We supply hire shops that lend filming equipment by the day, mostly to people who have flown little.
We want a quadcopter camera drone with a gimbal that a shop can lend, mend at the counter and lend again.

1. **Quantity and cost.** 1,000 a year. Works cost of at most 450 dollars without camera and battery, with tooling spread over three years.
2. **Camera.** An action camera of 59 x 41 x 21 mm and 75 g, with its own cell. The lens is 22 mm across, 14.4 mm from one end and 7.8 mm above the middle. Its picture reaches 60° to each side.
3. **Steady picture.** In flight the horizon stays level through 40° of bank. The camera tilts from straight down to 25° up.
4. **Clear view.** With the camera level, no landing gear shows in flight.
5. **Size.** At most 700 mm wide over the blades, to pass a door. Packed, no piece longer than 300 mm. At most 2.1 kg ready to fly.
6. **Repair.** Hirers change a broken rotor with its mounting, the landing gear, the camera unit and the battery without tools. A rotor in the wrong place must not run.
7. **Battery.** The pack our shops stock: three cells, 11.1 V, 4,200 mAh, 105 A, 136 x 43 x 23.5 mm, 315 g, with an XT90 plug.
8. **Flight time.** 9 minutes of hover with a fifth of the charge left.
9. **Other loads.** Up to 1 kg in place of the camera unit, for short flights.
10. **Landing.** It survives 6 g with the camera fitted, on grass or gravel.
11. **Weather.** Dry days, and years of sun.
12. **Beginners.** Nose and tail can be told apart from afar. It warns aloud before the blades start, and senses a wall ahead.
13. **Radio.** Our ground stations use 915 MHz, and their whip antennas have SMA plugs.
14. **Maker.** A plastics moulder with a small machine shop. Its moulds have at most three side cores and its mills three axes.

**Design reasoning**

## What the brief asks of thrust and structure

I design for 1.75 kg. My sum of piece weights is nearer 1.83 kg, to be confirmed on a scale.

- Hover: 1.75 x 9.81 / 4 = 4.3 N a rotor. I size each rotor for 10 N, so 40 N lifts 17.2 N, a ratio of 2.3.
- Landing at 6 g: 1.75 x 9.81 x 6 / 4 = 26 N, taken as 25 N a pad. At 1.83 kg it would be 27 N, 8% more.
- The gimbal's damped part weighs about 0.28 kg, which gives 16 N at 6 g.

## Blades between the battery and the case

A 254 mm propeller sweeps 0.0507 m². Ideal hover power is 4.3^1.5 / √(2 x 1.225 x 0.0507) = 25 W a rotor. At an assumed 45% overall efficiency, four rotors take about 225 W, or 20 A. Then 4.2 Ah x 0.8 / 20 A is 10 minutes. Power rises as the diameter falls, so a 203 mm blade needs 25 A and gives 8 minutes, which is too short. A 305 mm blade is too long for the case.

Motors on a 475 mm diagonal stand 336 mm apart, which leaves 82 mm between discs and makes 590 mm over the blades.

At 10 N and 7,900 rpm the ideal torque is 90 W / 827 rad/s = 0.11 N·m, and blade drag adds to it. The 2214 motor gives 0.12 N·m continuously and 0.17 at peak, so full thrust is for bursts only. The peak leaves 0.06 N·m for that drag, to be proved on a thrust stand. Each speed controller is limited to 17 A, which the arm's XT30 contacts (15 A, 30 A peak) also take only in bursts. Four make 68 A, within the plug's 90 A and the pack's 105 A.

## Coming apart without tools

| Choice | Alternative | Why it loses |
|---|---|---|
| Plug-in arms | Fixed arms | 524 mm from tip to tip; the case allows 300 |
| | Folding arms | They pack, but stay wired: a broken one goes to the bench |
| Retracting legs | Fixed legs | The skid's end lies 56° off the lens's axis, inside the picture |
| Two gimbal axes | A third, for pan | One more motor to pay for; the aircraft can yaw instead |

## The arm joint

Thrust acts 139.5 mm beyond the socket's bearing edge: 1.4 N·m. A keyed oval plug, 30 mm long, takes it over 26 mm of bearing, as 54 N at its inner end and 64 N at the socket's mouth. Two O-rings take up the plug's play, and a tapered tongue in the seam takes up twist. Two latches, squeezed by finger and thumb, only stop the arm from pulling out.

Two rotors turn each way, so arms come in two hands. A rib in the socket stops the wrong arm 8 mm short. The contact pins are 5 mm long, so they never meet. Only the socket and the lower root half are handed; every other arm moulding serves all four.

Threads keep the propellers apart. Each motor's shaft ends in an M5 stud, left-hand on the clockwise rotors and right-hand on the others. The propeller has a metal nut moulded in and screws on by hand, while the other hand holds the motor's bell. With loose adapters and plain bores, any propeller would fit any motor. Drag tightens both hands of thread; the speed controllers let a slowing rotor coast, since braking would loosen it.

The arm itself is bought 16 x 14 mm carbon tube, with the leads inside. At the root's end it sees 10 N x 89 mm / 166 mm³ = 5 MPa. A 3.9 mm peg in a 4 mm hole at each end keeps the motor upright even if a clamp slackens.

## Legs that leave the picture

Bought retracts swing the legs 80° outward in 2 s. The skid ends then lie about 76° off the lens's axis, and over 30 mm below the blades. Lifting needs at most 0.05 kg x 9.81 x 0.181 m = 0.09 N·m, against 0.4 rated. A lead screw locks both ends of travel without power.

One pad's 25 N bends the tee's skid spigot by 25 x 69.5 = 1,740 N·mm, about 27 MPa in its ribbed section. Two pads put 50 N x 26 mm = 1.3 N·m on the retract's lock. That is more than the motor's 0.8 peak, so the lock alone must hold it.

The strut tubes are 129 mm long to keep the camera off the ground. At the 30° of roll allowed with the legs down, about 23 mm is left with the camera level, and over 20 mm if it is also tilted. Tubes 20 mm shorter, at their 15° of splay, would lower the camera by 19 mm. A tilted camera would then have only about 1 mm, less than the 2 mm that the rubber balls can give in a hard landing.

## Balancing the camera from one side

A yoke with bearings at both ends of the camera would need a longer frame and more machining. I use one arm on the left. The pitch motor, about 57 g at 34 mm from the roll axis, balances the 75 g camera, whose middle is 25.5 mm to the right. The pitch axis passes 0.5 mm from the camera's middle.

The motors therefore fight only errors of balance. A 5 mm error on about 0.22 kg takes 0.011 N·m, against 0.035 rated in roll. Pitch has 0.04. Spring pins stop each axis 3° beyond its range, which protects the leads.

Four silicone balls, rated 200 g each, carry about 70 g each. Four posts catch the lower plate after 2 mm if a ball tears.

## Body, battery and boards

Hull and deck part at the arms' axis and trap the four sockets between them. Openings for the retracts' motors also lie half in each, and one side core a retract forms its seat. Steel for the payload rails' hooks comes through windows in the floor, which saves further side cores.

The battery slides in at the tail in a drawer. Its XT90 plug is also the isolator. The pack has 3.2 mm to swell below the deck, and 2.4 mm at its strap. Above the deck lie the power board and, on rubber mounts, the flight board. The compass sits in the brow, far from the battery leads; the pack's own pair lie against each other, so that their fields largely cancel.

A cyan bar marks the nose and a pink one the tail. A loudspeaker sits in the lid and an ultrasonic pair looks ahead. The antenna's SMA socket is held in the tail of the deck.

## What each piece is made of

| Pieces | Material | Process |
|---|---|---|
| Hull, deck, sockets, roots, pods, caps, leg heads, sleeves, tees | PA6-GF30 | Moulded |
| Latches, skid tips, payload carrier | PA6 | Moulded |
| Lid, nose panel, sensor cover | ASA, for the sun | Moulded |
| Battery drawer | PC-ABS V0, flame-retardant | Moulded |
| Light lenses | PC | Moulded |
| Hanger, roll arm, cradle | Aluminium 6061-T6 | Milled, anodised |
| Gimbal plates, lens clamp | Aluminium 5052-H32 | Laser-cut, anodised |
| Catch posts, bezel | Aluminium 6061-T6 | Turned |
| Circuit boards | FR4 | Etched, reflowed |
| Foot pads | Foam | Cut from tube |
| Latch springs | Stainless steel 304 | Coiled |
| Tubes, motors, retracts, propellers, connectors | – | Bought |

There are 22 moulds. At 4,000 pods a year a mould earns its price. The gimbal's brackets are needed once per aircraft, so I mill them and save three casting dies. Most moulded walls are about 2 mm, with 0.6 to 1° of draft, and 3° where steel shuts on steel.

## Building and mending

Each arm is built alone: pod, motor and controller, then the tube is clamped in its root and the pod on the tube. The sockets drop into the hull with long leads, the deck closes over them, and the retracts are screwed on. The power board follows, and the leads are soldered to it from above; then come the flight board and the lid. Legs, payload and arms go on next, then the latches and propellers, and last the battery. Four screws open the lid.

## Check against the brief

| Need | Verdict |
|---|---|
| 450 dollars | Not costed; parts, labour and moulds must be before release. Served by shared arm mouldings, bought tube and drives, and no casting dies |
| Camera fits | Met, 0.2 mm of play |
| 40° bank, tilt | Roll met with the legs up, 45° each way; missed with them down, 30°. Tilt met with the aircraft level, 90° down, 30° up; to keep 25° up with the nose over 5° down, or straight down with the nose up, the pitch stops must move out |
| No landing gear in view | Met from 2 m above the start, where the legs rise; then about 76° off the axis, beyond the picture's 60° |
| 700 mm wide | Met, 590 mm |
| 300 mm packed | Met, 254 mm (a propeller) |
| 2.1 kg | Met, about 1.8 kg |
| Changes without tools | Met: arms latch, and legs (not their retracts, which are screwed on), camera unit and battery snap in; the wrong arm cannot connect, and a propeller cannot be screwed on the wrong motor |
| Stocked pack | Met, about 1 mm of play a side; each pack needs its own drawer, in which its plug is glued |
| 9 minutes | Not shown: 10 estimated at 1.75 kg, 9.3 at 1.83 kg, where the rotors leave 0.8 A for boards and gimbal. To be tested; if they draw more, mass must come off |
| 1 kg load | At about 2.5 kg, 40 N is 1.6 times the weight; flight and landing with it to be tested |
| 6 g landing | Not shown. The camera clears the ground by over 20 mm, less the 2 mm that the rubber balls give and up to 9 mm of foam pad, so the flight board must also centre the gimbal to land. The skid spigot sees 29 MPa on four pads, against about 110 for conditioned PA6-GF30, but 58 on one leg, before its notch: to be worked out. Leg head and retract lock to be tested, the lock at the 2 x 27 N x 26 mm = 1.4 N·m that it takes at 1.83 kg, and at double for one leg |
| Sun, dry days | ASA on the lid and nose; the nylon hull and arms, PC-ABS hatch and PC lenses are in the sun too. They need UV-stabilised grades, and their ageing is to be tested. The vents let rain in |
| Lights, voice, wall sensing | Provided; range to be tested |
| 915 MHz, SMA | Met |
| Maker's limits | Met: three side cores at most, in the deck and arm sockets; brackets suit three-axis mills |

**Open until the buyer answers:**

- With the legs down, 45° of roll would bring a tilted camera within about 13 mm of the ground, too near for gravel. The flight board therefore limits roll to 30° there, and below 2 m the legs show. If 40° is needed that low, the strut tubes must grow.
- The front propeller discs begin about 26° above the lens's horizon, so they can show at the top of a wide picture.

design.py (build123d, millimetres) builds the pieces and their assembly, and ends with product, the parts list, where each made piece names the folder of its shop programs. Its other words: cables: drawn only; order: each copy with the way it comes from, and how far; show: about six seconds of the product at work; carries: the load of its use; yearly: how many are made in a year; spec: the ratings, loads, sizes and flows of such a product; tools: tool points with their payload; balances: it walks, flies, swims or balances. Part 1 of 4:

FILE: design.py
"""Modular camera quadcopter: four snap-on arms, two plug-in legs on retracts and a two-axis gimbal. The nose points to -x."""

import functools
import math

from build123d import *


PLAY = 0.2  # between moulded faces that slide
GLUE = 0.1  # bond line
WALL, RIB, BOSS_D = 2.0, 1.6, 8.2
DRAFT, LEAST_DRAFT, SHUT_OFF = 1.0, 0.6, 3.0  # degrees; the last where a mould's steel shuts on steel
# The toolmaker breaks the steel's edges, so that the moulded pieces' inside corners have R0.5; they are drawn sharp
FAR = 400.0  # reach of a cut through everything
ON_BASE = (Align.CENTER, Align.CENTER, Align.MIN)
FROM_TOP = (Align.CENTER, Align.CENTER, Align.MAX)
OVER = Rot(180, 0, 0)


def both(half):
    return -half, half


# Screws and brass inserts
CAP_HEADS = {2: (3.8, 2.0, 1.5), 2.5: (4.5, 2.5, 2.0), 3: (5.5, 3.0, 2.5)}  # ISO 4762: across, high, key
CLEAR_HOLES = {2: 2.4, 2.5: 2.9, 3: 3.4}
INSERT_LENGTH, INSERT_DEPTH = 4.0, 5.2

# Body. A plan is (half width, x of the nose, x of the tail); its sides are straight between NOSE_X and TAIL_X.
NOSE_X, TAIL_X = -68.0, 51.0
BELLY_Z, CHINE_Z, ARM_Z, WAIST_Z, ROOF_Z = 170.3, 182.8, 200.3, 210.8, 238.3
HALF_WIDTH = 43.0
BELLY_PLAN, WAIST_PLAN = (31.0, -99.5, 86.0), (HALF_WIDTH, -99.5, 90.0)
SHOULDER_PLAN, ROOF_PLAN, SHOULDER_DROP = (34.7, -98.3, 89.6), (31.4, -95.0, 86.3), 3.7
FRONT_KNEE, FRONT_SLOPE, REAR_KNEE, REAR_SLOPE, KNEE_RADIUS = -29.5, 19.0, 50.0, 14.0, 45.0
FACE_X, BROW_X, HATCH_X, END_DRAFT = -82.0, -70.4, 68.5, 2.2
FLOOR_Z, DECK_Z = BELLY_Z + WALL, ARM_Z + WALL
LID_SCREWS = [(x, y) for x in (-25.5, 25.5) for y in (-39.0, 39.0)]
LID_SEAT = 4.5
FRONT_WINDOW = [(-40.8, 211.2, 2.2), (-35.5, 202.1, 4.0), (35.5, 202.1, 4.0), (40.8, 211.2, 2.2)]  # y, z, corner radius
REAR_WINDOW = [(-27.0, 222.3, 1.2), (-36.0, 212.3, 1.2), (36.0, 212.3, 1.2), (27.0, 222.3, 1.2)]
LENS_PROUD, LENS_ENDS = 0.5, (-80.0, 71.5)  # the lenses' inner corners are cut back to these x
SPEAKER_X, SPEAKER_D, BEZEL_D, BEZEL_BORE, BEZEL_THICK, BEZEL_SEAT = -57.0, 28.0, 38.0, 27.0, 2.0, 3.6
BEZEL_RIM, BEZEL_DISH, BEZEL_LIP = 1.6, 0.6, (1.2, 0.5)
PANEL_X, PANEL_THICK = FACE_X + 1, 2.0
PANEL_OUTLINE = [(-37.0, ARM_Z), (-37.0, 183.8), (-27.0, 171.9), (27.0, 171.9), (37.0, 183.8), (37.0, ARM_Z)]
SONAR_Y, SONAR_Z, SONAR_D, SONAR_BOARD_X = 11.3, 183.0, 16.0, -68.0
VENT_FIELD, VENT_COUNT, VENT_PITCH, VENT_ANGLE, VENT_WIDTH = [(24.8, 190.6), (24.8, 170.8), (36.0, 187.3), (33.0, 190.6)], 7, 3.05, 48.0, 1.0
ANTENNA_Z, ANTENNA_SEAT, ANTENNA_X, ANTENNA_TOP, SMA_D, SMA_FLATS = 205.5, (88.0, 89.9), 120.0, 287.8, 6.35, 8.0  # SMA thread, 1/4-36
SMA_THREAD, SMA_NUT, COUPLING_X = 9.5, 1.6, 91.8

# Battery drawer
PACK_X, PACK_SIZE, PACK_PLAY = -61.0, (136.0, 43.0, 23.5), 1.2
DRAWER_WALL, DRAWER_FLOOR, BAY_Z = 1.2, 1.8, BELLY_Z + 1.5
DRAWER_HALF, DRAWER_FRONT = PACK_SIZE[1] / 2 + PACK_PLAY + DRAWER_WALL, PACK_X - PACK_PLAY - DRAWER_WALL
DRAWER_Z = BAY_Z + DRAWER_FLOOR  # the pack can swell by 3.2 under the deck, and by 2.4 at its strap
DRAWER_REAR, DRAWER_LOW = DRAWER_FRONT + PACK_SIZE[0] + 2 * (PACK_PLAY + DRAWER_WALL), DRAWER_Z + 7
STRAP_X, STRAP_SECTION = -10.0, (16.0, 0.8)
HATCH_STEP_X, HATCH_STEP_Z = 58.0, (176.3, 184.8)
PULL_X, PULL_HALF, PULL_Z = (78.5, 81.5), 13.0, 156.3
XT90_AT, XT90_SECTION, XT90_CORNER, XT90_PINS = (38.0, 30.5, 189.4), (10.2, 20.9), 2.5, 5.45  # mating face, section, chamfer, half the pin pitch
XT90_SOCKET, XT90_PLUG, XT90_CHEEK, XT90_CHEEK_TOP = (23.0, 17.0), (11.0, 6.0), 1.3, 192.5  # length, and where the grip groove begins
GRIP_GROOVE = (1.6, 0.8)  # round every connector's housing: width, depth
HOOK_DEPTH, HOOK_RAMP, LEAF_HALF, LEAF_THICK, LEAF_TIP, DRAWER_HOOK = 1.0, 3.6, 6.0, 2.5, 7.5, (52.0, 8.0)

# Boards
STACK_HOLES = [(x, y) for x in (-15.25, 15.25) for y in (-15.25, 15.25)]  # 30.5 mm flight stack pattern
BOARD_THICK, THIN_BOARD = 1.6, 1.0
POWER_BOARD, POWER_Z, BOBBIN_HEIGHT = (64.0, 66.0), 210.3, 8.0
FLIGHT_BOARD, FLIGHT_Z = (60.0, 50.0), POWER_Z + BOARD_THICK + BOBBIN_HEIGHT
ARM_PAD_U, BATTERY_PADS, BATTERY_PAD_Y, PAYLOAD_PADS, PAYLOAD_HOLE_X = 34.0, (3.0, -5.0), 28.6, (0.0, -28.6), 49.0
REAR_PORTS = {"rear left": -20.8, "power": -12.2, "satellite": -2.5, "radio": 5.9, "tail light": 13.8, "rear right": 20.8}
FRONT_PORTS = {"front left": -20.8, "sonar": -12.2, "speaker": -3.2, "compass": 5.9, "nose light": 13.8, "front right": 20.8}
RETRACT_PORTS, PORT_HEIGHT, LEAD_HOLES = (-12.0, -3.0), 1.5, (3.75, 2.15)
LIGHT_BOARD, NOSE_LIGHT_AT, TAIL_LIGHT_AT = (56.0, 8.6), (-77.0, 207.9), (67.5, 217.3)
LIGHT_PADS, TIP_BOARD, TIP_PADS = 17.0, (11.0, 18.0), -6.8
GPS_AT, GPS_SIZE = (54.5, 0.0, 231.3), (25.0, 25.0, 8.0)
BROW_Z = ARM_Z + RIB
COMPASS_AHEAD, COMPASS_SIZE = 8.0, (14.0, 14.0, 2.6)  # in the brow, as far from the battery's leads as the body allows
RADIO_AT, RADIO_SIZE = (59.0, 0.0, DECK_Z), (30.0, 20.0, 5.0)

# Arms. In an arm's frame u runs out from the body's centre, v across and w up from the tube's axis.
ARM_ANGLES = {"front left": 225, "front right": 135, "rear right": 45, "rear left": 315}
CLOCKWISE = ("front left", "rear right")
MOTOR_U = 237.5
ARM_HALF, ARM_FLAT, RIDGE_RADIUS, RIDGE_BLEND, ARM_CHAMFER = 18.5, 6.5, 10.3, 22.0, 0.8
TUBE_D, TUBE_BORE, TUBE_FROM, TUBE_TO, CLAMP_GAP = 16.0, 14.0, 116.0, 203.0, 0.3
TUBE_PEG, TUBE_PEG_IN, PLUG_PLAY = 4.0, 8.0, 0.15
STUB_FROM, STUB_KNEE, STUB_END = 30.0, 65.0, 89.5
STUB_SCREWS, STUB_INNER_SCREW = [(84.6, -14.4), (84.6, 14.4)], (68.2, 14.4)
COLLAR_END, KEY_DEPTH, KEY_HALF, KEY_TAPER, KEY_PLAY, ROOT_TIP = 102.0, 2.5, 5.5, 0.5, 0.05, 148.5
STUB_NOTCH, COLLAR_NOTCH, ROOT_NOTCH, NOTCH_DEPTH = (85.5, 5.6), 100.2, (108.0, 111.0), 1.0
ROOT_SCREWS, ROOT_UNDER_SCREWS = [(135.4, -11.5), (135.4, 11.5)], [(106.5, -8.3), (106.5, 8.3)]
SCREW_SEAT = 4.0
PLUG_FROM, PLUG_SECTION, NECK_FROM, NECK_SECTION = 72.0, (9.5, 2.8, 7.0), 59.0, (11.2, 3.2, 8.7)  # half of: width, side, height
EAR_FROM, EAR_TO, EAR_HALF, EAR_THICK = 76.5, 79.5, 15.3, 8.4
HAND_KEY_V, HAND_KEY_W, HAND_KEY_HALF, HAND_KEY_LENGTH, NECK_CHAMFER = 4.0, -4.6, 1.0, 8.0, 3.6
RING_U, RING_CORD, RING_GROOVE = (84.0, 96.0), 1.5, (2.0, 1.05)  # the groove's width and depth squeeze the cord by a fifth
XT30_SECTION, XT30_LENGTH, XT30_GROOVE, XT30_PINS = (15.6, 5.2), 10.0, 2.4, {"plus": 5.0, "minus": 0.0, "signal": -4.7}
LATCH_FROM, LATCH_TO, LATCH_BACK, LATCH_HEIGHT, LATCH_PIVOT, LATCH_SWING = 91.0, 127.6, 16.0, 9.6, (111.0, 13.2), 7.0
HOOK_U, HOOK_V, LUG_RADIUS, LUG_THICK, LATCH_PIN = 94.5, 14.3, 2.8, 5.0, (2.0, 12.0)
CATCH_HALF, COLLAR_CORE_V, SOCKET_MOUTH = 2.0, 12.0, 4.0
ROOT_POCKETS = [((104.0, 114.4), both(4.3)), ((110.4, 114.4), both(8.4))]
FLANK_POCKETS, ROOT_HOLLOW_U, ROOT_RIBS = [((103.5, 106.4), (12.2, 14.6)), ((115.4, 118.1), (9.3, 13.2))], 125.2, (ROOT_SCREWS[0][0], 142.0)
BUTTON_U, BUTTON_HALF, BUTTON_RISE = 121.5, 5.5, 2.8
SPRING_D, SPRING_WIRE, SPRING_SEAT, SPRING_FITTED, SPRING_FREE = 3.6, 0.4, 10.0, 9.0, 12.5
POD_FROM, POD_TO, POD_BOTTOM, POD_TOP, POD_FLOOR = 169.0, 262.0, -10.0, 15.0, -5.0
RAMP_FROM, RAMP_TO, CAP_END, WELL_FROM, WELL_TO, WELL_HALF = 204.5, 219.0, 219.8, 221.7, 253.5, 16.3
POD_SCREWS = [(u, v) for u in (182.2, 205.7) for v in (-11.6, 11.6)]
TIP_SLOT, TIP_FLOOR, TIP_CORNER, WELL_WINDOW = (6.0, 21.0), -8.0, 2.2, 15.0
ESC_U, ESC_SIZE = 210.5, (5.5, 26.0, 14.0)
POD_VENT, POD_RIBS, FOOT_RECESS = ((206.5, 209.5), both(6.0)), (176.0, POD_SCREWS[0][0], 189.0, 199.0), (218.0, 252.0)
TIP_LEAD_WAY, TIP_LEAD_GROOVE = [(ESC_U + ESC_SIZE[0], 5.8), (224.0, 5.8), (228.0, 11.6), (246.0, 11.6), (252.0, 3.5)], (2.2, 1.6)
MOTOR_HOLES = [Rot(0, 0, 45) * Pos(x, y) for x, y in ((8, 0), (0, 9.5), (-8, 0), (0, -9.5))]  # 16 and 19 mm motor pattern
MOTOR_GRIP = 3.0

# Rotors, heights from the motor's foot
MOTOR_D, MOTOR_SHAFT, CAN_FROM, CAN_TO, CAP_TOP, HUB_TOP = 27.6, 3.17, 6.0, 23.5, 28.5, 31.3
STATOR_D, STATOR_BORE, SLOTS, MAGNETS = 22.0, 10.0, 12, 14
PROP_Z, PROP_HUB, PROP_SEAT = 48.0, (12.4, 7.5), (11.2, 1.5)
STUD, STUD_PITCH, STUD_LENGTH, STUD_RELIEF, STUD_DIMPLE = 5.0, 0.8, 8.5, (3.9, 1.6), 2.0
PROP_PITCH, PROP_STEEPEST = 96.5, 13.0
BLADE = [(4, 9), (14, 10.8), (30, 17), (48, 24.5), (64, 29), (80, 30.4), (96, 28.2), (112, 21), (128, 9.6)]  # radius, chord
BLADE_TIP = [(-6, 127.3), (2, 124.6), (9, 118)]  # from the trailing to the leading edge

# Legs
TEE_Y, TEE_Z, SPLAY, SKID_SWEEP = 93.2, 18.8, 15.0, 7.0
STRUT_D, STRUT_BORE, STRUT_FROM, SLEEVE_D, SLEEVE_FROM, SLEEVE_TO = 15.0, 13.0, 11.0, 18.0, 125.0, 140.0
STRUT_SPIGOT, HEAD_SPIGOT, SKID_SPIGOT, TIP_SPIGOT, SPIGOT_WALL, SPIGOT_WEB, SPIGOT_BAY = 22.0, 30.0, 19.0, 8.0, 1.5, 2.6, 6.0
SKID_D, SKID_BORE, SKID_FROM, SKID_TO = 14.0, 12.0, 8.0, 89.5
PAD_D, PAD_FROM, PAD_LENGTH = 32.0, 67.5, 20.0
MOUNT_TOP, MOUNT_BOTTOM, MOUNT_HALF, MOUNT_OUT, MOUNT_CORNER = 212.8, 187.3, 8.0, 63.5, 2.0
FLANGE_HALF, FLANGE_FROM, FLANGE_THICK, MOUNT_SCREW_X = 16.5, 189.3, 4.0, 12.5
MOUNT_SCREWS = [(x, z) for x in both(MOUNT_SCREW_X) for z in (194.3, 205.8)]
COVER_THICK, COVER_SCREWS, COVER_PEGS = 1.5, [(x, 191.1) for x in both(7.5)], [(x, 207.8) for x in both(3.4)]
TRUNNION_HALF, SLOT_TOP, LOCK_PIN_AT = 4.7, 203.3, (53.0, 205.3)
RETRACT_BACK, LEG_PIVOT, LEG_SWING, RETRACT_PIN = (6.0, 34.0, 8.0), (58.0, 196.8), 80, 3.0  # its motor's half width, inner face and half height
TANG_Y, TANG_HALF, TANG_END, SHANK_WALL, SHANK_TOP, SHANK_CHAMFER = 57.0, (4.2, 4.0), 157.8, 2.2, 186.3, 1.2
LEG_LEAF, LEG_SLIT, LEG_LEAF_ROOT, LEG_BARB, LEG_BARB_Z = 5.6, 1.1, 165.3, (2.6, 0.8), (179.8, 183.3)

# Payload bay and gimbal
TRAY_X, TRAY_HALF, TRAY_Z, TRAY_STEP, LIP_HALF, LIP_THICK = (-33.0, 29.0), 26.0, 150.8, (24.0, 160.3), 28.7, 2.2
PAYLOAD_PLUG, CARRIER_HOOK_X, DUCT_WALL = (-12.0, 163.8), -55.0, 1.2
RAIL_MOUTH, RAIL_FLARE, RAIL_HOOKS, BUTTRESS = 5.0, 1.5, [(-33.0, -22.0), (-7.5, 3.5), (17.0, 28.0)], 3.0
PYLON_X, PYLON_HALF, PYLON_RIBS = (-22.0, 9.5), 20.0, (-19.5, -16.0, 3.5, 7.0)
CHIN, CHEEK = ((-28.0, -22.0), 16.0, 133.3), ((-37.0, -28.0), (13.0, 24.0), 148.3)  # the carrier's front blocks: x, y and the z of their feet
PYLON_SCREWS = [(x, y) for x in (-16.0, 4.0) for y in both(13.5)]
GIMBAL_BOARD, GIMBAL_BOARD_AT = (52.0, 44.0), (-4.0, 0.0, 155.3)
GIMBAL_BOARD_HOLES = [(x, y) for x in (-22.0, 22.0) for y in (-18.0, 18.0)]
GIMBAL_PORTS, GIMBAL_FEED = {"roll": (-7.0, 11.0), "sensor": (0.0, -8.0), "pitch": (-7.0, -11.0)}, 10.0
PLATE_THICK, UPPER_PLATE_Z, LOWER_PLATE_Z, DAMPER_NECK, CABLE_HOLE = 2.0, 136.8, 126.3, 6.5, (-7.0, 10.0)
PLATE_X, DAMPER_AT, POST_AT = -6.0, (26.3, 41.0), (23.0, 29.5)  # the plates' middle, and places from there
DAMPERS, POSTS = [[(PLATE_X + x, y) for x in both(at[0]) for y in both(at[1])] for at in (DAMPER_AT, POST_AT)]
PLATE_WAIST, PLATE_EAR, PLATE_SIDE, PLATE_SLOT, PLATE_TAIL = (15.5, 20.0), 7.0, (9.0, 36.0), (26.0, 7.0, 26.0), 13.0
UPPER_SHOULDER, LOWER_SHOULDER, ADAPTER_END = (27.5, 25.0), (29.0, 23.5), (19.0, 33.0)
POST_D, POST_BORE, POST_FLANGE, POST_HOLE, POST_DROP, CLINCH_NUT = 5.0, 3.2, (10.0, 1.5), 8.0, 2.0, (4.2, 0.9, 6.3, 1.5)  # the nut's shank and body
GIMBAL_Z, PITCH_X = 67.3, -16.5
ROLL_RANGE, PITCH_RANGE = (-45, 45), (-90, 30)
LIMIT_PIN, OVERTRAVEL, ROLL_LIMIT_R, PITCH_LIMIT_R = (2.0, 12.0), 3.0, 12.0, 9.0
ROLL_FACE, ROLL_LENGTH, PITCH_FACE, PITCH_LENGTH = 38.0, 16.0, -22.0, 23.5
GIMBAL_MOTOR_D, GIMBAL_SHAFT, GIMBAL_FLAT, GIMBAL_BOLT_CIRCLE, SHAFT_OUT = 28.0, 4.0, 1.6, 14.0, 17.0
CAP_SKIRT, INNER_RING_D, CIRCLIP_THICK, END_PLAY, CAP_VENTS = 0.4, 5.0, 0.6, 0.05, (135, 315)  # in the gimbal's motors
HANGER_HALF, HANGER_DISC, HANGER_FACE, HANGER_SCREWS = 4.5, 31.0, 33.5, (3.5, 9.5)
HANGER_SEAT, HANGER_TOP, HANGER_UNDER, HANGER_CORNER = LOWER_PLATE_Z + PLATE_THICK, 134.3, 125.3, 4.2  # its inside corners are round
HANGER_SIDE = [(ROLL_FACE, 50.3, 0), (ROLL_FACE, 85.3, 0), (35.0, 96.8, HANGER_CORNER), (40.7, 105.3, 0), (40.7, 107.8, 0), (37.3, 110.8, HANGER_CORNER), (36.5, 123.3, 0), (28.0, HANGER_TOP, 0),
               (0.5, HANGER_TOP, 0), (0.5, HANGER_SEAT, 0), (15.0, HANGER_SEAT, HANGER_CORNER), (18.0, HANGER_UNDER, 0), (28.0, HANGER_UNDER, HANGER_CORNER), (29.7, 106.3, HANGER_CORNER),
               (24.4, 94.3, 0), (24.4, 89.8, 0), (HANGER_FACE, 89.8, HANGER_CORNER), (HANGER_FACE, 50.3, 0)]
HANGER_BLEND, ROLL_ARM_BLEND = 4.5, 3.5
ROLL_ARM_HEIGHT, ROLL_ARM_BOSS, ROLL_ARM_INNER, ROLL_HUB = 14.0, 22.0, -14.0, (15.5, 33.0)
ROLL_ARM_PLAN = [(ROLL_HUB[1], 6.5, 1), (ROLL_HUB[0], 6.5, 1), (ROLL_HUB[0], ROLL_ARM_INNER, 3.5), (PITCH_X - ROLL_ARM_BOSS / 2 - 0.2, ROLL_ARM_INNER, 0),
                 (PITCH_X - ROLL_ARM_BOSS / 2 - 0.2, PITCH_FACE, 0), (11.5, PITCH_FACE, 2), (ROLL_HUB[1], -11.0, 1)]
ROLL_ARM_SLOTS = [((27.0, -10.0), (18.0, -14.8), 3.5), ((10.0, -18.0), (0.0, -18.0), 3.5)]
ROLL_SET_X, PITCH_SET_Y = 28.0, -10.0
GROMMET, TIE_X, HANGER_TIE_X = (7.0, 13.0), 3.8, 21.0
CAMERA_X, CAMERA_Y, CAMERA_SIZE = -26.5, -4.0, (21.0, 59.0, 41.0)
CAMERA_BACK = CAMERA_X + CAMERA_SIZE[0]
LENS_Y, LENS_Z, LENS_D = 10.4, GIMBAL_Z + 7.8, 22.0
CRADLE_BACK, CRADLE_FRONT, CRADLE_END, CRADLE_HALF, CRADLE_SIDE, CRADLE_HUB = CAMERA_BACK + 3, -18.0, 28.0, 22.7, -7.0, (-22.5, -13.5, 4.5)
CLAMP_REACH, CLAMP_BOSS, CLAMP_THICK, CLAMP_RING = 24.5, 7.0, 2.5, 29.0
SENSOR_BOARD, SENSOR_Y, SENSOR_SCREW_Z, SENSOR_PADS = (18.0, 20.0), 12.0, 15.0, 6.8


# ---------------------------------------------------------------- shared shapes

def span(x, y, z):
    """A block between the given pairs of coordinates."""
    (x0, x1), (y0, y1), (z0, z1) = sorted(x), sorted(y), sorted(z)
    return Solid.make_box(x1 - x0, y1 - y0, z1 - z0, Plane(origin=(x0, y0, z0)))


def beyond(x=None, y=None, z=None):
    """A block that is bounded only along the named axes."""
    return span(x or both(FAR), y or both(FAR), z or both(FAR))


def turned(profile):
    """A body of revolution about z from (radius, z) corners."""
    with BuildPart() as part:
        with BuildSketch(Plane.XZ):
            with BuildLine():
                Polyline(*profile, close=True)
            make_face()
        revolve(axis=Axis.Z)
    return part.part


def outline(corners):
    """A face from (x, y, corner radius) points."""
    with BuildSketch() as sketch:
        with BuildLine():
            Polyline(*[c[:2] for c in corners], close=True)
        make_face()
        for x, y, radius in corners:
            if radius:
                fillet(sketch.vertices().sort_by_distance((x, y, 0))[0], radius)
    face = sketch.face()
    return face if face.normal_at().Z > 0 else -face


def prism(plane, corners, start, end):
    """A flat figure on a plane, drawn out between two distances along the plane's normal."""
    figure = outline([(*c, 0)[:3] for c in corners])
    return Solid.extrude(plane.offset(start) * figure, plane.z_dir * (end - start))


def lean(height, draft=DRAFT):
    """How far a drafted wall leans over that height."""
    return abs(height) * math.tan(math.radians(draft))


def drafted(solid, neutral, draft):
    """Leans the faces that lie along the neutral plane's normal: the solid narrows that way, or widens if the draft is negative."""
    return solid.draft([face for face in solid.faces() if abs(face.normal_at().dot(neutral.z_dir)) < 0.3], neutral, draft)


def tapered(plane, corners, start, end, draft=DRAFT):
    """A prism with draft, which has the figure's size at start."""
    return drafted(prism(plane, corners, start, end), Plane(plane.offset(start).origin, z_dir=plane.z_dir * (end - start)), draft)


def two_ways(corners, half, draft=DRAFT, plane=Plane.XY):
    """A figure that is full size on the parting plane, and drafted to both sides of it."""
    return tapered(plane, corners, 0, half, draft) + tapered(plane, corners, 0, -half, draft)


def oblong(x, y, radius=0.0):
    (x0, x1), (y0, y1) = sorted(x), sorted(y)
    return [(x0, y0, radius), (x1, y0, radius), (x1, y1, radius), (x0, y1, radius)]


def around(middle, size):
    return middle - size / 2, middle + size / 2


def pad(x, y, z, radius=0.0, draft=DRAFT):
    """A drafted block, rib or pocket, full size at the first z."""
    return tapered(Plane.XY, oblong(x, y, radius), *z, draft)


def boss(x, y, z, diameter, draft=DRAFT):
    """A drafted round boss or core pin, full size at the first z."""
    rise = z[1] - z[0]
    return Solid.make_cone(diameter / 2, diameter / 2 - math.copysign(lean(rise, abs(draft)), draft), abs(rise), Plane((x, y, z[0]), z_dir=(0, 0, rise)))


def rod(start, end, diameter):
    way = Vector(end) - Vector(start)
    return Solid.make_cylinder(diameter / 2, way.length, Plane(origin=start, z_dir=way))


def slot_between(start, end, width):
    with BuildSketch() as slot:
        SlotCenterPoint(tuple((a + b) / 2 for a, b in zip(start, end)), end, width)
    return slot.face()


@functools.cache
def insert_hole(size, cored=0.0):
    """The seat of a heat-set insert under z = 0, with a lead-in and room for the screw's tip; a slimmer pin cores a tall boss further down."""
    r, pin = (size + 1) / 2, size / 2 + GLUE
    floor = [(pin, -INSERT_DEPTH), (pin - lean(cored - INSERT_DEPTH), -cored), (0, -cored)] if cored else [(0, -INSERT_DEPTH)]
    return turned([(0, 0.5), (r + 0.3, 0.5), (r + 0.3, 0), (r, -0.3), (r, -INSERT_DEPTH), *floor])


@functools.cache
def screw_hole(size, grip, rise=12.0, draft=0.0):
    """A counterbore above z = 0 and a clearance hole below it."""
    head, shank = CAP_HEADS[size][0] / 2 + PLAY, CLEAR_HOLES[size] / 2
    return turned([(0, rise), (head + lean(rise, draft), rise), (head, 0), (shank, 0), (shank, -grip - 0.5), (0, -grip - 0.5)])


def seated_screw():
    """The moulded hole of an M3 screw whose head sits SCREW_SEAT above the seam."""
    return Pos(0, 0, SCREW_SEAT) * screw_hole(3, SCREW_SEAT, draft=DRAFT)


ARM_PLACES = {name: Pos(0, 0, ARM_Z) * Rot(0, 0, angle) for name, angle in ARM_ANGLES.items()}
HAND = {name: 1 if name in CLOCKWISE else -1 for name in ARM_ANGLES}
SIDES = [Rot(0, 0, 180), Rot(0, 0, 0)]
STUB_SCREW_PLACES = [place * Pos(u, v * HAND[name]) for name, place in ARM_PLACES.items() for u, v in (*STUB_SCREWS, STUB_INNER_SCREW)]
MOUNT_SCREW_PLACES = [side * Pos(x, HALF_WIDTH, z) * Rot(-90, 0, 0) for side in SIDES for x, z in MOUNT_SCREWS]


# ---------------------------------------------------------------- body

def roof_height(x):
    """The lid's top: flat in the middle, sloping to nose and tail over rounded knees."""
    drop = 0
    for run, slope in ((FRONT_KNEE - x, FRONT_SLOPE), (x - REAR_KNEE, REAR_SLOPE)):
        blend = KNEE_RADIUS * math.tan(math.radians(slope / 2))
        if run > -blend:
            drop += math.tan(math.radians(slope)) * (run if run > blend else (run + blend) ** 2 / (4 * blend))
    return ROOF_Z - drop


def plan_runs(plan):
    """Points round a plan, in four runs: nose, left side, tail, right side."""
    half, nose, tail = plan
    turns = [math.radians(a) for a in range(0, 181, 15)]
    side = [NOSE_X + (TAIL_X - NOSE_X) * k / 24 for k in range(25)]
    return ([(NOSE_X + (nose - NOSE_X) * math.sin(t), half * math.cos(t)) for t in turns], [(x, -half) for x in side],
            [(TAIL_X + (tail - TAIL_X) * math.sin(t), -half * math.cos(t)) for t in turns], [(x, half) for x in reversed(side)])


def ring(plan, z, inset=0.0):
    """A plan at height z, drawn in by inset: two straight sides between half ellipses."""
    half, nose, tail = plan[0] - inset, plan[1] + inset, plan[2] - inset
    return Wire([Edge.make_ellipse(half, NOSE_X - nose, Plane((NOSE_X, 0, z), (0, 1, 0), (0, 0, 1)), 0, 180), Edge.make_line((NOSE_X, -half, z), (TAIL_X, -half, z)),
                 Edge.make_ellipse(half, tail - TAIL_X, Plane((TAIL_X, 0, z), (0, -1, 0), (0, 0, 1)), 0, 180), Edge.make_line((TAIL_X, half, z), (NOSE_X, half, z))])


def roof_ring(plan, rise, inset):
    """A plan that follows the edge of the roof, rise above it."""
    half, nose, tail = plan
    runs = [[Vector(x, y, rise + roof_height(edge[0])) for (x, y), edge in zip(run, edges)]
            for run, edges in zip(plan_runs((half - inset, nose + inset, tail - inset)), plan_runs(ROOF_PLAN))]
    return Wire([Edge.make_spline(run, None if k % 2 else [(runs[k - 1][-1] - runs[k - 1][-2]).normalized(), (runs[k + 1][1] - runs[k + 1][0]).normalized()])
                 for k, run in enumerate(runs)])


@functools.cache
def lower_skin(inset=0.0):
    """The body from the belly to the waist, widest at the seam; with an inset, the room inside it, which opens upward all the way."""
    above = lean(WAIST_Z - ARM_Z) * (-1 if inset else 1)
    rings = [ring(BELLY_PLAN, BELLY_Z + inset, inset / 2), ring(WAIST_PLAN, CHINE_Z + inset / 2, inset + lean(ARM_Z - CHINE_Z)),
             *([] if inset else [ring(WAIST_PLAN, ARM_Z)]), ring(WAIST_PLAN, WAIST_Z + inset, inset + above)]
    return Solid.make_loft(rings, ruled=True)


@functools.cache
def upper_skin(inset=0.0):
    """The body from the arms' level to the roof: upright, leaning in, then a chamfer all round."""
    bevel = SHOULDER_PLAN[0] - ROOF_PLAN[0]
    rings = [ring(WAIST_PLAN, ARM_Z - abs(inset), inset), ring(WAIST_PLAN, WAIST_Z - max(inset, 0) * 0.7, inset + lean(WAIST_Z - ARM_Z)),
             roof_ring(SHOULDER_PLAN, -SHOULDER_DROP - inset / 2, inset),
             roof_ring(ROOF_PLAN, SHOULDER_DROP / 2 - inset / 2, inset + bevel / 2), ring(ROOF_PLAN, ROOF_Z + 10, inset + bevel)]
    reach, top = 110.0, ROOF_Z - inset
    sky = [(-reach, roof_height(-reach) - inset, 0), (FRONT_KNEE, top, KNEE_RADIUS), (REAR_KNEE, top, KNEE_RADIUS),
           (reach, roof_height(reach) - inset, 0), (reach, FAR, 0), (-reach, FAR, 0)]
    with BuildPart() as skin:
        add(Solid.make_loft(rings, ruled=True))
        add(prism(Plane.XZ, sky, -reach, reach), mode=Mode.SUBTRACT)
    return skin.part


@functools.cache
def arm_section(inset=0.0):
    """The section of stubs, roots and pod caps: a flat bar with a ridge over the tube on each face. The plan trims its sides."""
    ridge, flat, blend, side = RIDGE_RADIUS - inset, ARM_FLAT - inset, RIDGE_BLEND + inset, ARM_HALF + 1
    foot, share = math.sqrt((ridge + blend) ** 2 - (flat + blend) ** 2), ridge / (ridge + blend)
    v, w = foot * share, (flat + blend) * share
    with BuildSketch() as section:
        with BuildLine():
            for s in (1, -1):
                Line((s * side, -s * flat), (s * side, s * flat))
                Line((s * side, s * flat), (s * foot, s * flat))
                RadiusArc((s * foot, s * flat), (s * v, s * w), blend)
                ThreePointArc((s * v, s * w), (0, s * ridge), (-s * v, s * w))
                RadiusArc((-s * v, s * w), (-s * foot, s * flat), blend)
                Line((-s * foot, s * flat), (-s * side, s * flat))
        make_face()
    return section.face()


def arm_bar(start, end, inset=0.0):
    return Solid.extrude(Plane.YZ.offset(start) * arm_section(inset), (end - start, 0, 0))


@functools.cache
def arm_plan(start, end, inset=0.0):
    """A bar of the arm's width with round ends, drafted both ways from the seam."""
    with BuildPart() as bar:
        with BuildSketch():
            with Locations(((start + end) / 2, 0)):
                SlotOverall(end - start - 2 * inset, 2 * (ARM_HALF - inset))
        extrude(amount=30, both=True, taper=DRAFT)
    return bar.part


def rim_edges(part, start, end):
    """The edges where the top and bottom faces meet the sides of such a bar."""
    def on_side(p):
        return abs(p.Z) > 1 and abs(math.hypot(p.X - min(max(p.X, start + ARM_HALF), end - ARM_HALF), p.Y) + lean(p.Z) - ARM_HALF) < 0.01
    return [e for e in part.edges() if on_side(e.position_at(0.4)) and abs(e.tangent_at(0.5).Z) < 0.9]


def cross_rib(u, thick=RIB):
    """A rib across an arm, thinnest at the seam."""
    return two_ways(oblong(around(u, thick), both(ARM_HALF + 2)), 18, -LEAST_DRAFT)


def screw_boss(u, v):
    """A boss through both halves of an arm, tied to the side wall."""
    with BuildPart() as post:
        add([boss(u, v, (0, z), BOSS_D, -DRAFT) for z in both(18)])
        add(two_ways(oblong(around(u, 2 * RIB), (v, math.copysign(ARM_HALF + 1, v))), 18, -DRAFT))
    return post.part


def barrel(sizes, u, more):
    """A section with flat sides and an arched top and bottom, across an arm at u."""
    v, side, crown = sizes[0] + more, sizes[1] + more / 2, sizes[2] + more
    return Wire([edge for s in (1, -1) for edge in (Edge.make_line((u, s * v, -s * side), (u, s * v, s * side)),
                                                    Edge.make_three_point_arc((u, s * v, s * side), (u, 0, s * crown), (u, -s * v, s * side)))])


def oval(sizes, start, end, more=0.0, taper=0.0):
    """A bar of that section along u; taper widens its end."""
    if taper:
        return Solid.make_loft([barrel(sizes, start, more), barrel(sizes, end, more + taper)], ruled=True)
    return Solid.extrude(Face(barrel(sizes, start, more)), (end - start, 0, 0))


def plug(start, end, more=0.0):
    """An arm's plug, or with more its socket: both taper toward the body, and have their named size at the stub's end."""
    first, last = [more + (u - STUB_END) * lean(1, LEAST_DRAFT) for u in (start, end)]
    return oval(PLUG_SECTION, start, end, first, last - first)


@functools.cache
def stub_skin(inset=0.0):
    """An arm's stub: the arm's section, swelling into a wedge toward the body; with an inset, the room inside it."""
    top, keel, flat, foot = WAIST_Z - ARM_Z - inset, CHINE_Z + 1.5 - ARM_Z + inset, ARM_FLAT - inset, STUB_END - 1.5
    wedge = [(STUB_FROM, top), (STUB_KNEE, top), (foot, flat), (foot, -flat), (44.0, keel), (STUB_FROM, keel)]
    with BuildPart() as stub:
        add(arm_bar(STUB_FROM, STUB_END, inset))
        add(prism(Plane.XZ, wedge, *both(ARM_HALF + 1)))
        add(arm_plan(0, ROOT_TIP, inset), mode=Mode.INTERSECT)
        if not inset:
            chamfer([e for e in rim_edges(stub.part, 0, ROOT_TIP) if abs(e.tangent_at().X) > 0.5], ARM_CHAMFER)
            add([span((STUB_NOTCH[0], FAR), (s * (STUB_SCREWS[1][1] + 2), s * FAR), (STUB_NOTCH[1], FAR)) for s in (1, -1)], mode=Mode.SUBTRACT)
    return stub.part


def stub_hollow(hand):
    """What is cored out of a stub, up to the rib that the socket's ears bear on."""
    u, v = STUB_INNER_SCREW
    with BuildPart() as hollow:
        add(stub_skin(WALL))
        add(two_ways(oblong((0, EAR_FROM - GLUE - RIB), both(2 * ARM_HALF)), 20), mode=Mode.INTERSECT)
        add([cross_rib(u), screw_boss(u, hand * v)], mode=Mode.SUBTRACT)
    return hollow.part


@functools.cache
def neck(more=0.0):
    """What lies of an arm's socket in the stub, or with more its bed there. The inner end is a trough for the contacts, which the deck roofs."""
    with BuildPart() as part:
        add(oval(NECK_SECTION, NECK_FROM - more, STUB_END + more))
        add(beyond(x=(0, PLUG_FROM - GLUE - more), z=(XT30_SECTION[1] / 2 + PLAY, FAR)), mode=Mode.SUBTRACT)
    return part.part


def stub_beds():
    """The beds of an arm's socket and its ears, and the way of its leads through the body's wall."""
    return [neck(PLAY), two_ways(oblong((EAR_FROM - GLUE, EAR_TO + GLUE), both(EAR_HALF + GLUE)), EAR_THICK / 2), two_ways(oblong((STUB_FROM, NECK_FROM + 1), both(6.5)), 4, SHUT_OFF)]


def retract_room():
    """The opening for a retract's motor, half in the hull and half in the deck."""
    return Pos(0, 0, ARM_Z) * two_ways(oblong(both(RETRACT_BACK[0] + 0.8), (RETRACT_BACK[1] - 1, HALF_WIDTH + 1)), RETRACT_BACK[2] + 0.4, SHUT_OFF)


@functools.cache
def frame_shell():
    """Hull and deck as one: the body's wall, four hollow stubs, and seats for the retracts."""
    # The body's wall runs on through each stub as a rib, thinnest at the seam
    through = Solid.make_loft([ring(WAIST_PLAN, z, 0.85 - lean(z - ARM_Z)) for z in (CHINE_Z + 1, ARM_Z, WAIST_Z)], ruled=True)
    with BuildPart() as hollows:
        add([place * stub_hollow(HAND[name]) for name, place in ARM_PLACES.items()])
        add(through, mode=Mode.SUBTRACT)
    with BuildPart() as shell:
        add(lower_skin())
        with Locations(*ARM_PLACES.values()):
            add(stub_skin())
        add([side * span(both(FLANGE_HALF), (HALF_WIDTH - 1, HALF_WIDTH), (FLANGE_FROM, WAIST_Z)) for side in SIDES])
        add(lower_skin(WALL), mode=Mode.SUBTRACT)
        add(hollows.part, mode=Mode.SUBTRACT)
    return shell.part


def insert_pads():
    """They thicken the wall behind the retracts' flanges, from the chine to the waist."""
    return [side * pad(around(x, 7.0), (HALF_WIDTH - INSERT_LENGTH + 0.1, HALF_WIDTH + 1), (WAIST_Z, BELLY_Z), draft=-LEAST_DRAFT) for side in SIDES for x in both(MOUNT_SCREW_X)]


def frame_openings():
    """What hull and deck both have cut in them."""
    return [*[place * bed for place in ARM_PLACES.values() for bed in stub_beds()], *[side * retract_room() for side in SIDES], *[place * insert_hole(2.5) for place in MOUNT_SCREW_PLACES]]


def xt30_section(more=0.0, rise=0.0):
    y, z = XT30_SECTION[0] / 2 + more, XT30_SECTION[1] / 2 + more
    return [(y, z + rise), (-y, z + rise), (-y, -z), (y, -z)]


def xt90_section(more=0.0, rise=0.0):
    y, z, corner = XT90_SECTION[0] / 2 + more, XT90_SECTION[1] / 2 + more, XT90_CORNER + 0.6 * more
    return [(y, z + rise), (-y, z + rise), (-y, corner - z), (corner - y, -z), (y - corner, -z), (y, corner - z)]


def housing(section, length, groove, more=0.0, rise=0.0):
    """A connector's housing, which mates at x = 0 and stands toward +x. With more it is the bed, whose rib lies in the grip groove
    and takes the pull of unplugging; rise opens the bed upward, with draft, for the connector to drop in."""
    width, depth = GRIP_GROOVE
    with BuildPart() as body:
        for size, start, end in ((more, -1 if more else 0, groove + more), (more - depth, groove, groove + width), (more, groove + width - more, length)):
            stretch = prism(Plane.YZ, section(size, rise), start, end)
            add(drafted(stretch, Plane.XY.offset(section(more)[-1][1]), -LEAST_DRAFT) if rise else stretch)
    return body.part


def xt30_bed(more=GLUE, rise=0.0):
    """Room for an XT30 (2+2) connector and its leads."""
    width, height = XT30_SECTION
    leads = (XT30_LENGTH - 1, XT30_LENGTH + 3), both(width / 2 - 1), (0.6 - height / 2, height / 2 - 0.6 + rise)
    return housing(xt30_section, XT30_LENGTH, XT30_GROOVE, more, rise) + (pad(*leads, draft=-LEAST_DRAFT) if rise else span(*leads))


def xt90_bed(length, groove):
    """Room for an XT90 connector and its leads."""
    return housing(xt90_section, length, groove, GLUE, 2) + pad((length - 1, length + 3), both(2.6), (-XT90_PINS - 2.6, XT90_SECTION[1] / 2), draft=-SHUT_OFF)


def bed_mouth(section, rise):
    """A flare at the mouth of a connector's bed, where the mould's halves shut on each other."""
    corners = section(GLUE, rise)
    return drafted(prism(Plane.YZ, corners, -1, 0.8), Plane.XY.offset(min(z for _, z in corners)), -SHUT_OFF)


def plug_holder():
    """The drawer's holder for the battery's plug, which stands out from its wall."""
    (x, y, z), (width, height) = XT90_AT, XT90_SECTION
    low, side, corner = z - height / 2 - XT90_CHEEK, y + width / 2 + XT90_CHEEK, XT90_CORNER + 0.6 * XT90_CHEEK
    section = [(DRAWER_HALF - 1, XT90_CHEEK_TOP), (DRAWER_HALF - 1, low), (side - corner, low), (side, low + corner), (side, XT90_CHEEK_TOP)]
    return drafted(prism(Plane.YZ, section, x + 0.3, x + XT90_PLUG[0] + 1.5), Plane((0, 0, XT90_CHEEK_TOP), z_dir=(0, 0, -1)), LEAST_DRAFT)


def hatch_steps(less=0.0, inner=DRAWER_HALF + 3):
    """The hatch reaches forward along both chines, where the hull narrows; the drawer's cap fills the steps."""
    x, low, high = HATCH_STEP_X + less, HATCH_STEP_Z[0] + less, HATCH_STEP_Z[1] - less
    return [prism(Plane.XZ, [(x, low), (x + lean(high - low, SHUT_OFF), high), (FAR, high), (FAR, low)], -s * inner, -s * FAR) for s in (1, -1)]


SILL_X = HATCH_X - lean(ARM_Z - HATCH_STEP_Z[0], END_DRAFT)  # the hatch's edge is upright below its steps


def between_ends(more=0.0):
    """All that lies between the hull's nose face and its hatch; both lean outward"""
    low, knee, high = BELLY_Z - 20, HATCH_STEP_Z[0], ARM_Z + 5
    nose = [(FACE_X - (z - BELLY_Z) * lean(1, END_DRAFT), z) for z in (low, high)]
    return prism(Plane.XZ, nose + [(SILL_X + more + lean(max(z, knee) - knee, END_DRAFT), z) for z in (high, knee, low)], *both(FAR))


def past_brow(more=0.0):
    """All that lies behind the lid's brow, up to the waist."""
    return prism(Plane.XZ, [(BROW_X - more, ARM_Z - 1), (BROW_X - more + lean(WAIST_Z - ARM_Z + 1, SHUT_OFF), WAIST_Z), (FAR, WAIST_Z), (FAR, ARM_Z - 1)], *both(FAR))


RAIL_Y, RAIL_Z = (TRAY_HALF + PLAY, LIP_HALF + PLAY), BELLY_Z - LIP_THICK - PLAY


def payload_rail(side):
    """A wall with a flared mouth, and three hooks for the carrier's lip."""
    (edge, wall), back, (front, rear) = RAIL_Y, BELLY_PLAN[0], TRAY_X
    plan = [(rear, wall), (front, wall), (front - RAIL_MOUTH, back - 0.9), (front - RAIL_MOUTH, back), (rear, back)]
    with BuildPart() as rail:
        add(tapered(Plane.XY, [(x, side * y) for x, y in plan], BELLY_Z, RAIL_Z - WALL, LEAST_DRAFT))
        add([span(x, (side * edge, side * (wall + 1)), (RAIL_Z - WALL, RAIL_Z)) for x in RAIL_HOOKS])
    return rail.part


def hook_windows():
    """The mould's steel reaches each hook's top through the floor."""
    return [pad(x, (s * RAIL_Y[0], s * RAIL_Y[1]), (RAIL_Z, FLOOR_Z + 1), draft=-SHUT_OFF) for x in RAIL_HOOKS for s in (1, -1)]


BATTERY_MATE = Pos(*XT90_AT)
PAYLOAD_MATE = Pos(TRAY_X[1], *PAYLOAD_PLUG)
PAYLOAD_BOX = (0.0, XT30_LENGTH + 3 + DUCT_WALL), both(9.5), -4.3  # from the mating face
DUCT = (TRAY_X[1] + XT30_LENGTH + 1.5, PAYLOAD_HOLE_X + 3), (DUCT_WALL - BELLY_PLAN[0], -LEAF_HALF - PLAY - DUCT_WALL), PAYLOAD_PLUG[1] - 2


def payload_ways():
    """The payload socket's bed and the duct for its leads, both open toward the battery's drawer."""
    return [PAYLOAD_MATE * (xt30_bed(rise=7) + bed_mouth(xt30_section, 7)), pad(*DUCT[:2], (DUCT[2], CHINE_Z), 1, -LEAST_DRAFT)]

def make_hull():
    (mate_x, plug_y, _), (hook_x, hook_y), (length, groove) = XT90_AT, DRAWER_HOOK, XT90_SOCKET
    window = [(y - math.copysign(1.2, y), z + 1.2 * (z < CHINE_Z) + (z == ARM_Z), 3 * (z < ARM_Z)) for y, z in PANEL_OUTLINE]
    slot = [(y + math.copysign(GLUE, y), z + (z == ARM_Z) - PLAY * (z < CHINE_Z)) for y, z in PANEL_OUTLINE]
    upward, (duct_x, duct_y, duct_z) = Plane.XY.offset(PANEL_OUTLINE[1][1]), DUCT
    with BuildPart() as fittings:
        add(pad((FACE_X - 5, PANEL_X + PANEL_THICK + 1.4), both(2 * HALF_WIDTH), (ARM_Z, BELLY_Z), draft=-LEAST_DRAFT))
        add(insert_pads())
        for s in (1, -1):  # holders for the sonar, guides for the drawer
            add(pad((SONAR_BOARD_X - 1.5, SONAR_BOARD_X + 3), (s * 20.5, s * 23.6), (SONAR_Z + 8, BELLY_Z), draft=-LEAST_DRAFT))
            add(pad((PACK_X - 2, HATCH_X + 1), (s * (DRAWER_HALF - 1), s * (DRAWER_HALF + 1.4)), (FLOOR_Z + 5, BELLY_Z), draft=-LEAST_DRAFT))
        # The battery's socket lies on three ribs, behind a thin wall
        add(pad((mate_x - length - RIB, mate_x - 0.6), (DRAWER_HALF - 1, plug_y - XT90_SECTION[0] / 2 - 0.3), (XT90_CHEEK_TOP, BELLY_Z), draft=-LEAST_DRAFT))
        for x in (length + RIB / 2, groove + GRIP_GROOVE[0] / 2, 0.6 + RIB / 2):
            add(pad(around(mate_x - x, RIB), (DRAWER_HALF, HALF_WIDTH), (XT90_CHEEK_TOP, BELLY_Z), draft=-LEAST_DRAFT))
        add(lower_skin(0.5), mode=Mode.INTERSECT)
    with BuildPart() as hull:
        add(frame_shell())
        add(fittings.part)
        add([beyond(z=(ARM_Z, FAR)), beyond(y=both(HALF_WIDTH - 0.5)) - between_ends(), *frame_openings()], mode=Mode.SUBTRACT)
        # The drawer's way, and that of its plug
        add([*hatch_steps(), pad((HATCH_STEP_X, FAR), (plug_y, plug_y + XT90_SECTION[0] / 2 + XT90_CHEEK + PLAY), (HATCH_STEP_Z[1] - 1, ARM_Z), draft=-LEAST_DRAFT)], mode=Mode.SUBTRACT)
        add(pad((DRAWER_FRONT - 0.5, FAR), both(DRAWER_HALF), (BAY_Z, ARM_Z), draft=-LEAST_DRAFT), mode=Mode.SUBTRACT)
        add(prism(Plane.YZ, [(y + math.copysign(0.3, y) * (z > ARM_Z), z, r) for y, z, r in window], FACE_X - 3, FACE_X + 6), mode=Mode.SUBTRACT)
        add(drafted(prism(Plane.YZ, slot, PANEL_X - PLAY, PANEL_X + PANEL_THICK + PLAY), upward, -LEAST_DRAFT), mode=Mode.SUBTRACT)
        add(pad((SONAR_BOARD_X - GLUE, SONAR_BOARD_X + BOARD_THICK + GLUE), both(22 + GLUE), (SONAR_Z - 10, ARM_Z), draft=-LEAST_DRAFT), mode=Mode.SUBTRACT)
        add(BATTERY_MATE * Rot(0, 0, 180) * xt90_bed(*XT90_SOCKET), mode=Mode.SUBTRACT)
        # Payload bay: two rails, a stop with the socket in it, a duct for its leads, and a window for each catch
        add([payload_rail(s) for s in (1, -1)])
        add(PAYLOAD_MATE * pad(*PAYLOAD_BOX[:2], (BELLY_Z - PAYLOAD_PLUG[1], PAYLOAD_BOX[2]), draft=LEAST_DRAFT))
        add(pad((duct_x[0] - RIB, duct_x[1] + RIB), (duct_y[0] - DUCT_WALL, duct_y[1] + DUCT_WALL), (BELLY_Z, duct_z - RIB), 2, LEAST_DRAFT))
        add([*hook_windows(), *payload_ways()], mode=Mode.SUBTRACT)
        add([Pos(x, y) * span((-way * PLAY, way * (HOOK_RAMP + PLAY)), both(LEAF_HALF + 0.5), (BELLY_Z - 1, FLOOR_Z)) for x, y, way in ((hook_x, hook_y, -1), (CARRIER_HOOK_X, 0, 1))],
            mode=Mode.SUBTRACT)
        for k, place in enumerate(STUB_SCREW_PLACES):
            add(place * insert_hole(3, 8.5 if k % 3 == 2 else 0), mode=Mode.SUBTRACT)
    return hull.part


def antenna_hole():
    """The SMA panel hole, and a flat for the socket's nut."""
    return rod((ANTENNA_SEAT[0] - 0.5, 0, ANTENNA_Z), (COUPLING_X, 0, ANTENNA_Z), 6.5) + rod((ANTENNA_SEAT[1], 0, ANTENNA_Z), (COUPLING_X, 0, ANTENNA_Z), 9.6)


def make_deck():
    with BuildPart() as floor:  # carries the boards and roofs the battery
        add(beyond(x=(PACK_X - 3, FAR), z=(ARM_Z, DECK_Z)))
        add([side * span(both(MOUNT_SCREW_X - 3.7), (24.5, FAR), (0, FAR)) for side in SIDES], mode=Mode.SUBTRACT)
        add(pad((ANTENNA_SEAT[0] - 2, FAR), both(SMA_FLATS / 2 + PLAY + RIB), (WAIST_Z, ARM_Z), draft=-LEAST_DRAFT))
        add(insert_pads())
        add([boss(x, y, (WAIST_Z, ARM_Z), 6.0, -DRAFT) for x, y in LID_SCREWS])
        add([boss(x, y, (POWER_Z, ARM_Z), 7.6, -DRAFT) for x, y in STACK_HOLES])
        add(lower_skin(WALL / 2 + PLAY), mode=Mode.INTERSECT)
        with BuildSketch(Plane.XY.offset(DECK_Z)):
            with Locations(RADIO_AT[:2]):
                Rectangle(RADIO_SIZE[0] + 3, RADIO_SIZE[1] + 3)
                Rectangle(RADIO_SIZE[0] + 2 * PLAY, RADIO_SIZE[1] + 2 * PLAY, mode=Mode.SUBTRACT)
        extrude(amount=1.2)
    with BuildPart() as deck:
        add(frame_shell())
        add(floor.part)
        add(rod((ANTENNA_SEAT[1] - 1, 0, ANTENNA_Z), (ANTENNA_SEAT[1], 0, ANTENNA_Z), 9.6))
        add([beyond(z=(0, ARM_Z)), beyond(y=both(HALF_WIDTH + PLAY), z=(ARM_Z, WAIST_Z)) - past_brow(), *frame_openings()], mode=Mode.SUBTRACT)
        # Two cheeks hold the SMA socket's flats
        add(pad((RADIO_AT[0] + RADIO_SIZE[0] / 2 + 1.7, ANTENNA_SEAT[0]), both(SMA_FLATS / 2 + GLUE), (ARM_Z, WAIST_Z + 1), draft=-LEAST_DRAFT), mode=Mode.SUBTRACT)
        add(antenna_hole(), mode=Mode.SUBTRACT)
        add([place * seated_screw() for place in STUB_SCREW_PLACES], mode=Mode.SUBTRACT)
        add([Pos(x, y, WAIST_Z) * insert_hole(2, WAIST_Z - ARM_Z + 1) for x, y in LID_SCREWS], mode=Mode.SUBTRACT)
        add([Pos(x, y, POWER_Z) * insert_hole(3, POWER_Z - ARM_Z + 1) for x, y in STACK_HOLES], mode=Mode.SUBTRACT)
    return deck.part


SPEAKER_PLACE = Pos(SPEAKER_X, 0, roof_height(SPEAKER_X)) * Rot(0, -FRONT_SLOPE, 0)
SEAT_DRAFT = FRONT_SLOPE + DRAFT  # the speaker's seat leans with the roof, and its walls are cones that let the mould open upright
COMPASS_PLACE = Pos(PANEL_X, 0, BROW_Z) * Rot(0, -LEAST_DRAFT, 0) * Pos(-COMPASS_AHEAD, 0, 0)


def light_window(corners, way, more=0.0, reach=130.0):
    """The opening of a light bar, toward the nose (-1) or the tail (1). It widens outward."""
    middle, less = sum(z for _, z, _ in corners) / 4, more - lean(20, LEAST_DRAFT)
    grown = [(y + math.copysign(1, y) * less, z + math.copysign(1, z - middle) * less, radius) for y, z, radius in corners]
    return tapered(Plane.YZ, grown, way * 66.0, way * reach, -LEAST_DRAFT)


def lid_windows():
    return [light_window(corners, way, GLUE) - upper_skin(WALL + 0.5) for corners, way in ((FRONT_WINDOW, -1), (REAR_WINDOW, 1))]


def lid_recesses():
    """The seats of the bezel and the screws."""
    seat = BEZEL_D / 2 + GLUE
    dish = turned([(0, 0.5), (seat + 3, 0.5), (seat + lean(2.4, SEAT_DRAFT), 2.4 - BEZEL_SEAT), (seat, -BEZEL_SEAT), (0, -BEZEL_SEAT)])
    return [SPEAKER_PLACE * dish, *[Pos(x, y, WAIST_Z + LID_SEAT) * screw_hole(2, LID_SEAT - 0.5, 25, DRAFT) for x, y in LID_SCREWS]]


def make_lid():
    gps_half, (board_length, board_height) = GPS_SIZE[0] / 2, LIGHT_BOARD
    with BuildPart() as fittings:
        add([boss(x, y, (WAIST_Z, ROOF_Z), 6.6, -DRAFT) for x, y in LID_SCREWS])
        add(SPEAKER_PLACE * boss(0, 0, (-BEZEL_SEAT - RIB, 0), BEZEL_D + 2.4, -SEAT_DRAFT))
        with Locations(GPS_AT):
            add(pad(both(gps_half + 1.4), both(gps_half + 1.4), (-2, 10), 1.5, -DRAFT))
            add([pad(both(gps_half + PLAY), both(gps_half + PLAY), (0, -3), draft=-DRAFT), pad(both(gps_half - 0.8), both(gps_half - 0.8), (0, 11), 1)], mode=Mode.SUBTRACT)
        for x, z in (NOSE_LIGHT_AT, TAIL_LIGHT_AT):
            outward = math.copysign(1, x)
            add([pad((x + 2.3 * outward, x - 1.3 * outward), (s * (board_length / 2 - 1.5), s * (board_length / 2 + 1.3)), (z - board_height / 2, ROOF_Z), draft=-LEAST_DRAFT) for s in (1, -1)])
            add(pad((x - GLUE * outward, x + (THIN_BOARD + GLUE) * outward), both(board_length / 2 + GLUE), (z + board_height / 2, z - board_height), draft=-LEAST_DRAFT), mode=Mode.SUBTRACT)
        add(upper_skin(WALL / 2), mode=Mode.INTERSECT)
    with BuildPart() as lid:
        add(upper_skin())
        add(upper_skin(WALL), mode=Mode.SUBTRACT)
        add(fittings.part)
        add(span(both(3), (HALF_WIDTH - RIB, HALF_WIDTH), (WAIST_Z, WAIST_Z + RIB)))  # the gate is trimmed flush with this flat, behind the retract
        add([past_brow(PLAY), *lid_windows()], mode=Mode.SUBTRACT)
        add(lid_recesses(), mode=Mode.SUBTRACT)
        add(SPEAKER_PLACE * boss(0, 0, (-BEZEL_SEAT, -BEZEL_SEAT - 3), SPEAKER_D + 2 * PLAY, -SEAT_DRAFT), mode=Mode.SUBTRACT)
    return lid.part


def light_bar(corners, way):
    with BuildPart() as lens:
        add(light_window(corners, way))
        add(upper_skin(-LENS_PROUD), mode=Mode.INTERSECT)
        add([upper_skin(WALL), beyond(x=LENS_ENDS)], mode=Mode.SUBTRACT)
    return lens.part


def make_nose_lens():
    return light_bar(FRONT_WINDOW, -1)


def make_tail_lens():
    return light_bar(REAR_WINDOW, 1)


def make_nose_panel():
    with BuildSketch() as vents:
        with Locations(*[(VENT_FIELD[0][0], VENT_FIELD[1][1] + 3.8 + k * VENT_PITCH) for k in range(VENT_COUNT + 1)]):
            Rectangle(40, VENT_WIDTH, rotation=-VENT_ANGLE)
        add(outline([(y, z, 0) for y, z in VENT_FIELD]), mode=Mode.INTERSECT)
        mirror(about=Plane.YZ)
    with BuildPart() as shelf:  # it shuts the lid's brow from below, and carries the compass between two ribs
        add(tapered(Plane.YZ, oblong(both(HALF_WIDTH), (ARM_Z, BROW_Z)), PANEL_X, WAIST_PLAN[1], LEAST_DRAFT))
        add(span((PANEL_X, PANEL_X + PANEL_THICK), both(HALF_WIDTH), (ARM_Z, BROW_Z)))
        for s in (1, -1):
            rib = oblong((s * (COMPASS_SIZE[1] / 2 + GLUE), s * (COMPASS_SIZE[1] / 2 + 1.4)), (BROW_Z - 1, BROW_Z + 1.2))
            add(tapered(Plane.YZ, rib, PANEL_X + PANEL_THICK, PANEL_X - COMPASS_AHEAD, LEAST_DRAFT))
        extrude(Face(ring(WAIST_PLAN, ARM_Z, WALL + PLAY)), amount=5, both=True, mode=Mode.INTERSECT)
    with BuildPart() as panel:
        add(prism(Plane.YZ, PANEL_OUTLINE, PANEL_X, PANEL_X + PANEL_THICK))
        add(shelf.part)
        extrude(Plane.YZ.offset(PANEL_X) * vents.sketch, amount=4, both=True, mode=Mode.SUBTRACT)
        with Locations(*[Pos(PANEL_X, s * SONAR_Y, SONAR_Z) * Rot(0, -90, 0) for s in (1, -1)]):
            CounterSinkHole(SONAR_D / 2 + PLAY, SONAR_D / 2 + 1.1, PANEL_THICK + 1, 90)
    return panel.part


def bezel_profile():
    outer, bore, dish = BEZEL_D / 2, BEZEL_BORE / 2, BEZEL_THICK - BEZEL_DISH
    return [(bore, 0), (outer, 0), (outer, BEZEL_THICK - 0.4), (outer - 0.4, BEZEL_THICK), (outer - BEZEL_RIM, BEZEL_THICK), (outer - BEZEL_RIM - BEZEL_DISH, dish),
            (bore + BEZEL_LIP[0], dish), (bore, BEZEL_LIP[1])]


def make_bezel():
    return turned(bezel_profile())


LEAF_Z = BELLY_Z - PLAY - LEAF_THICK
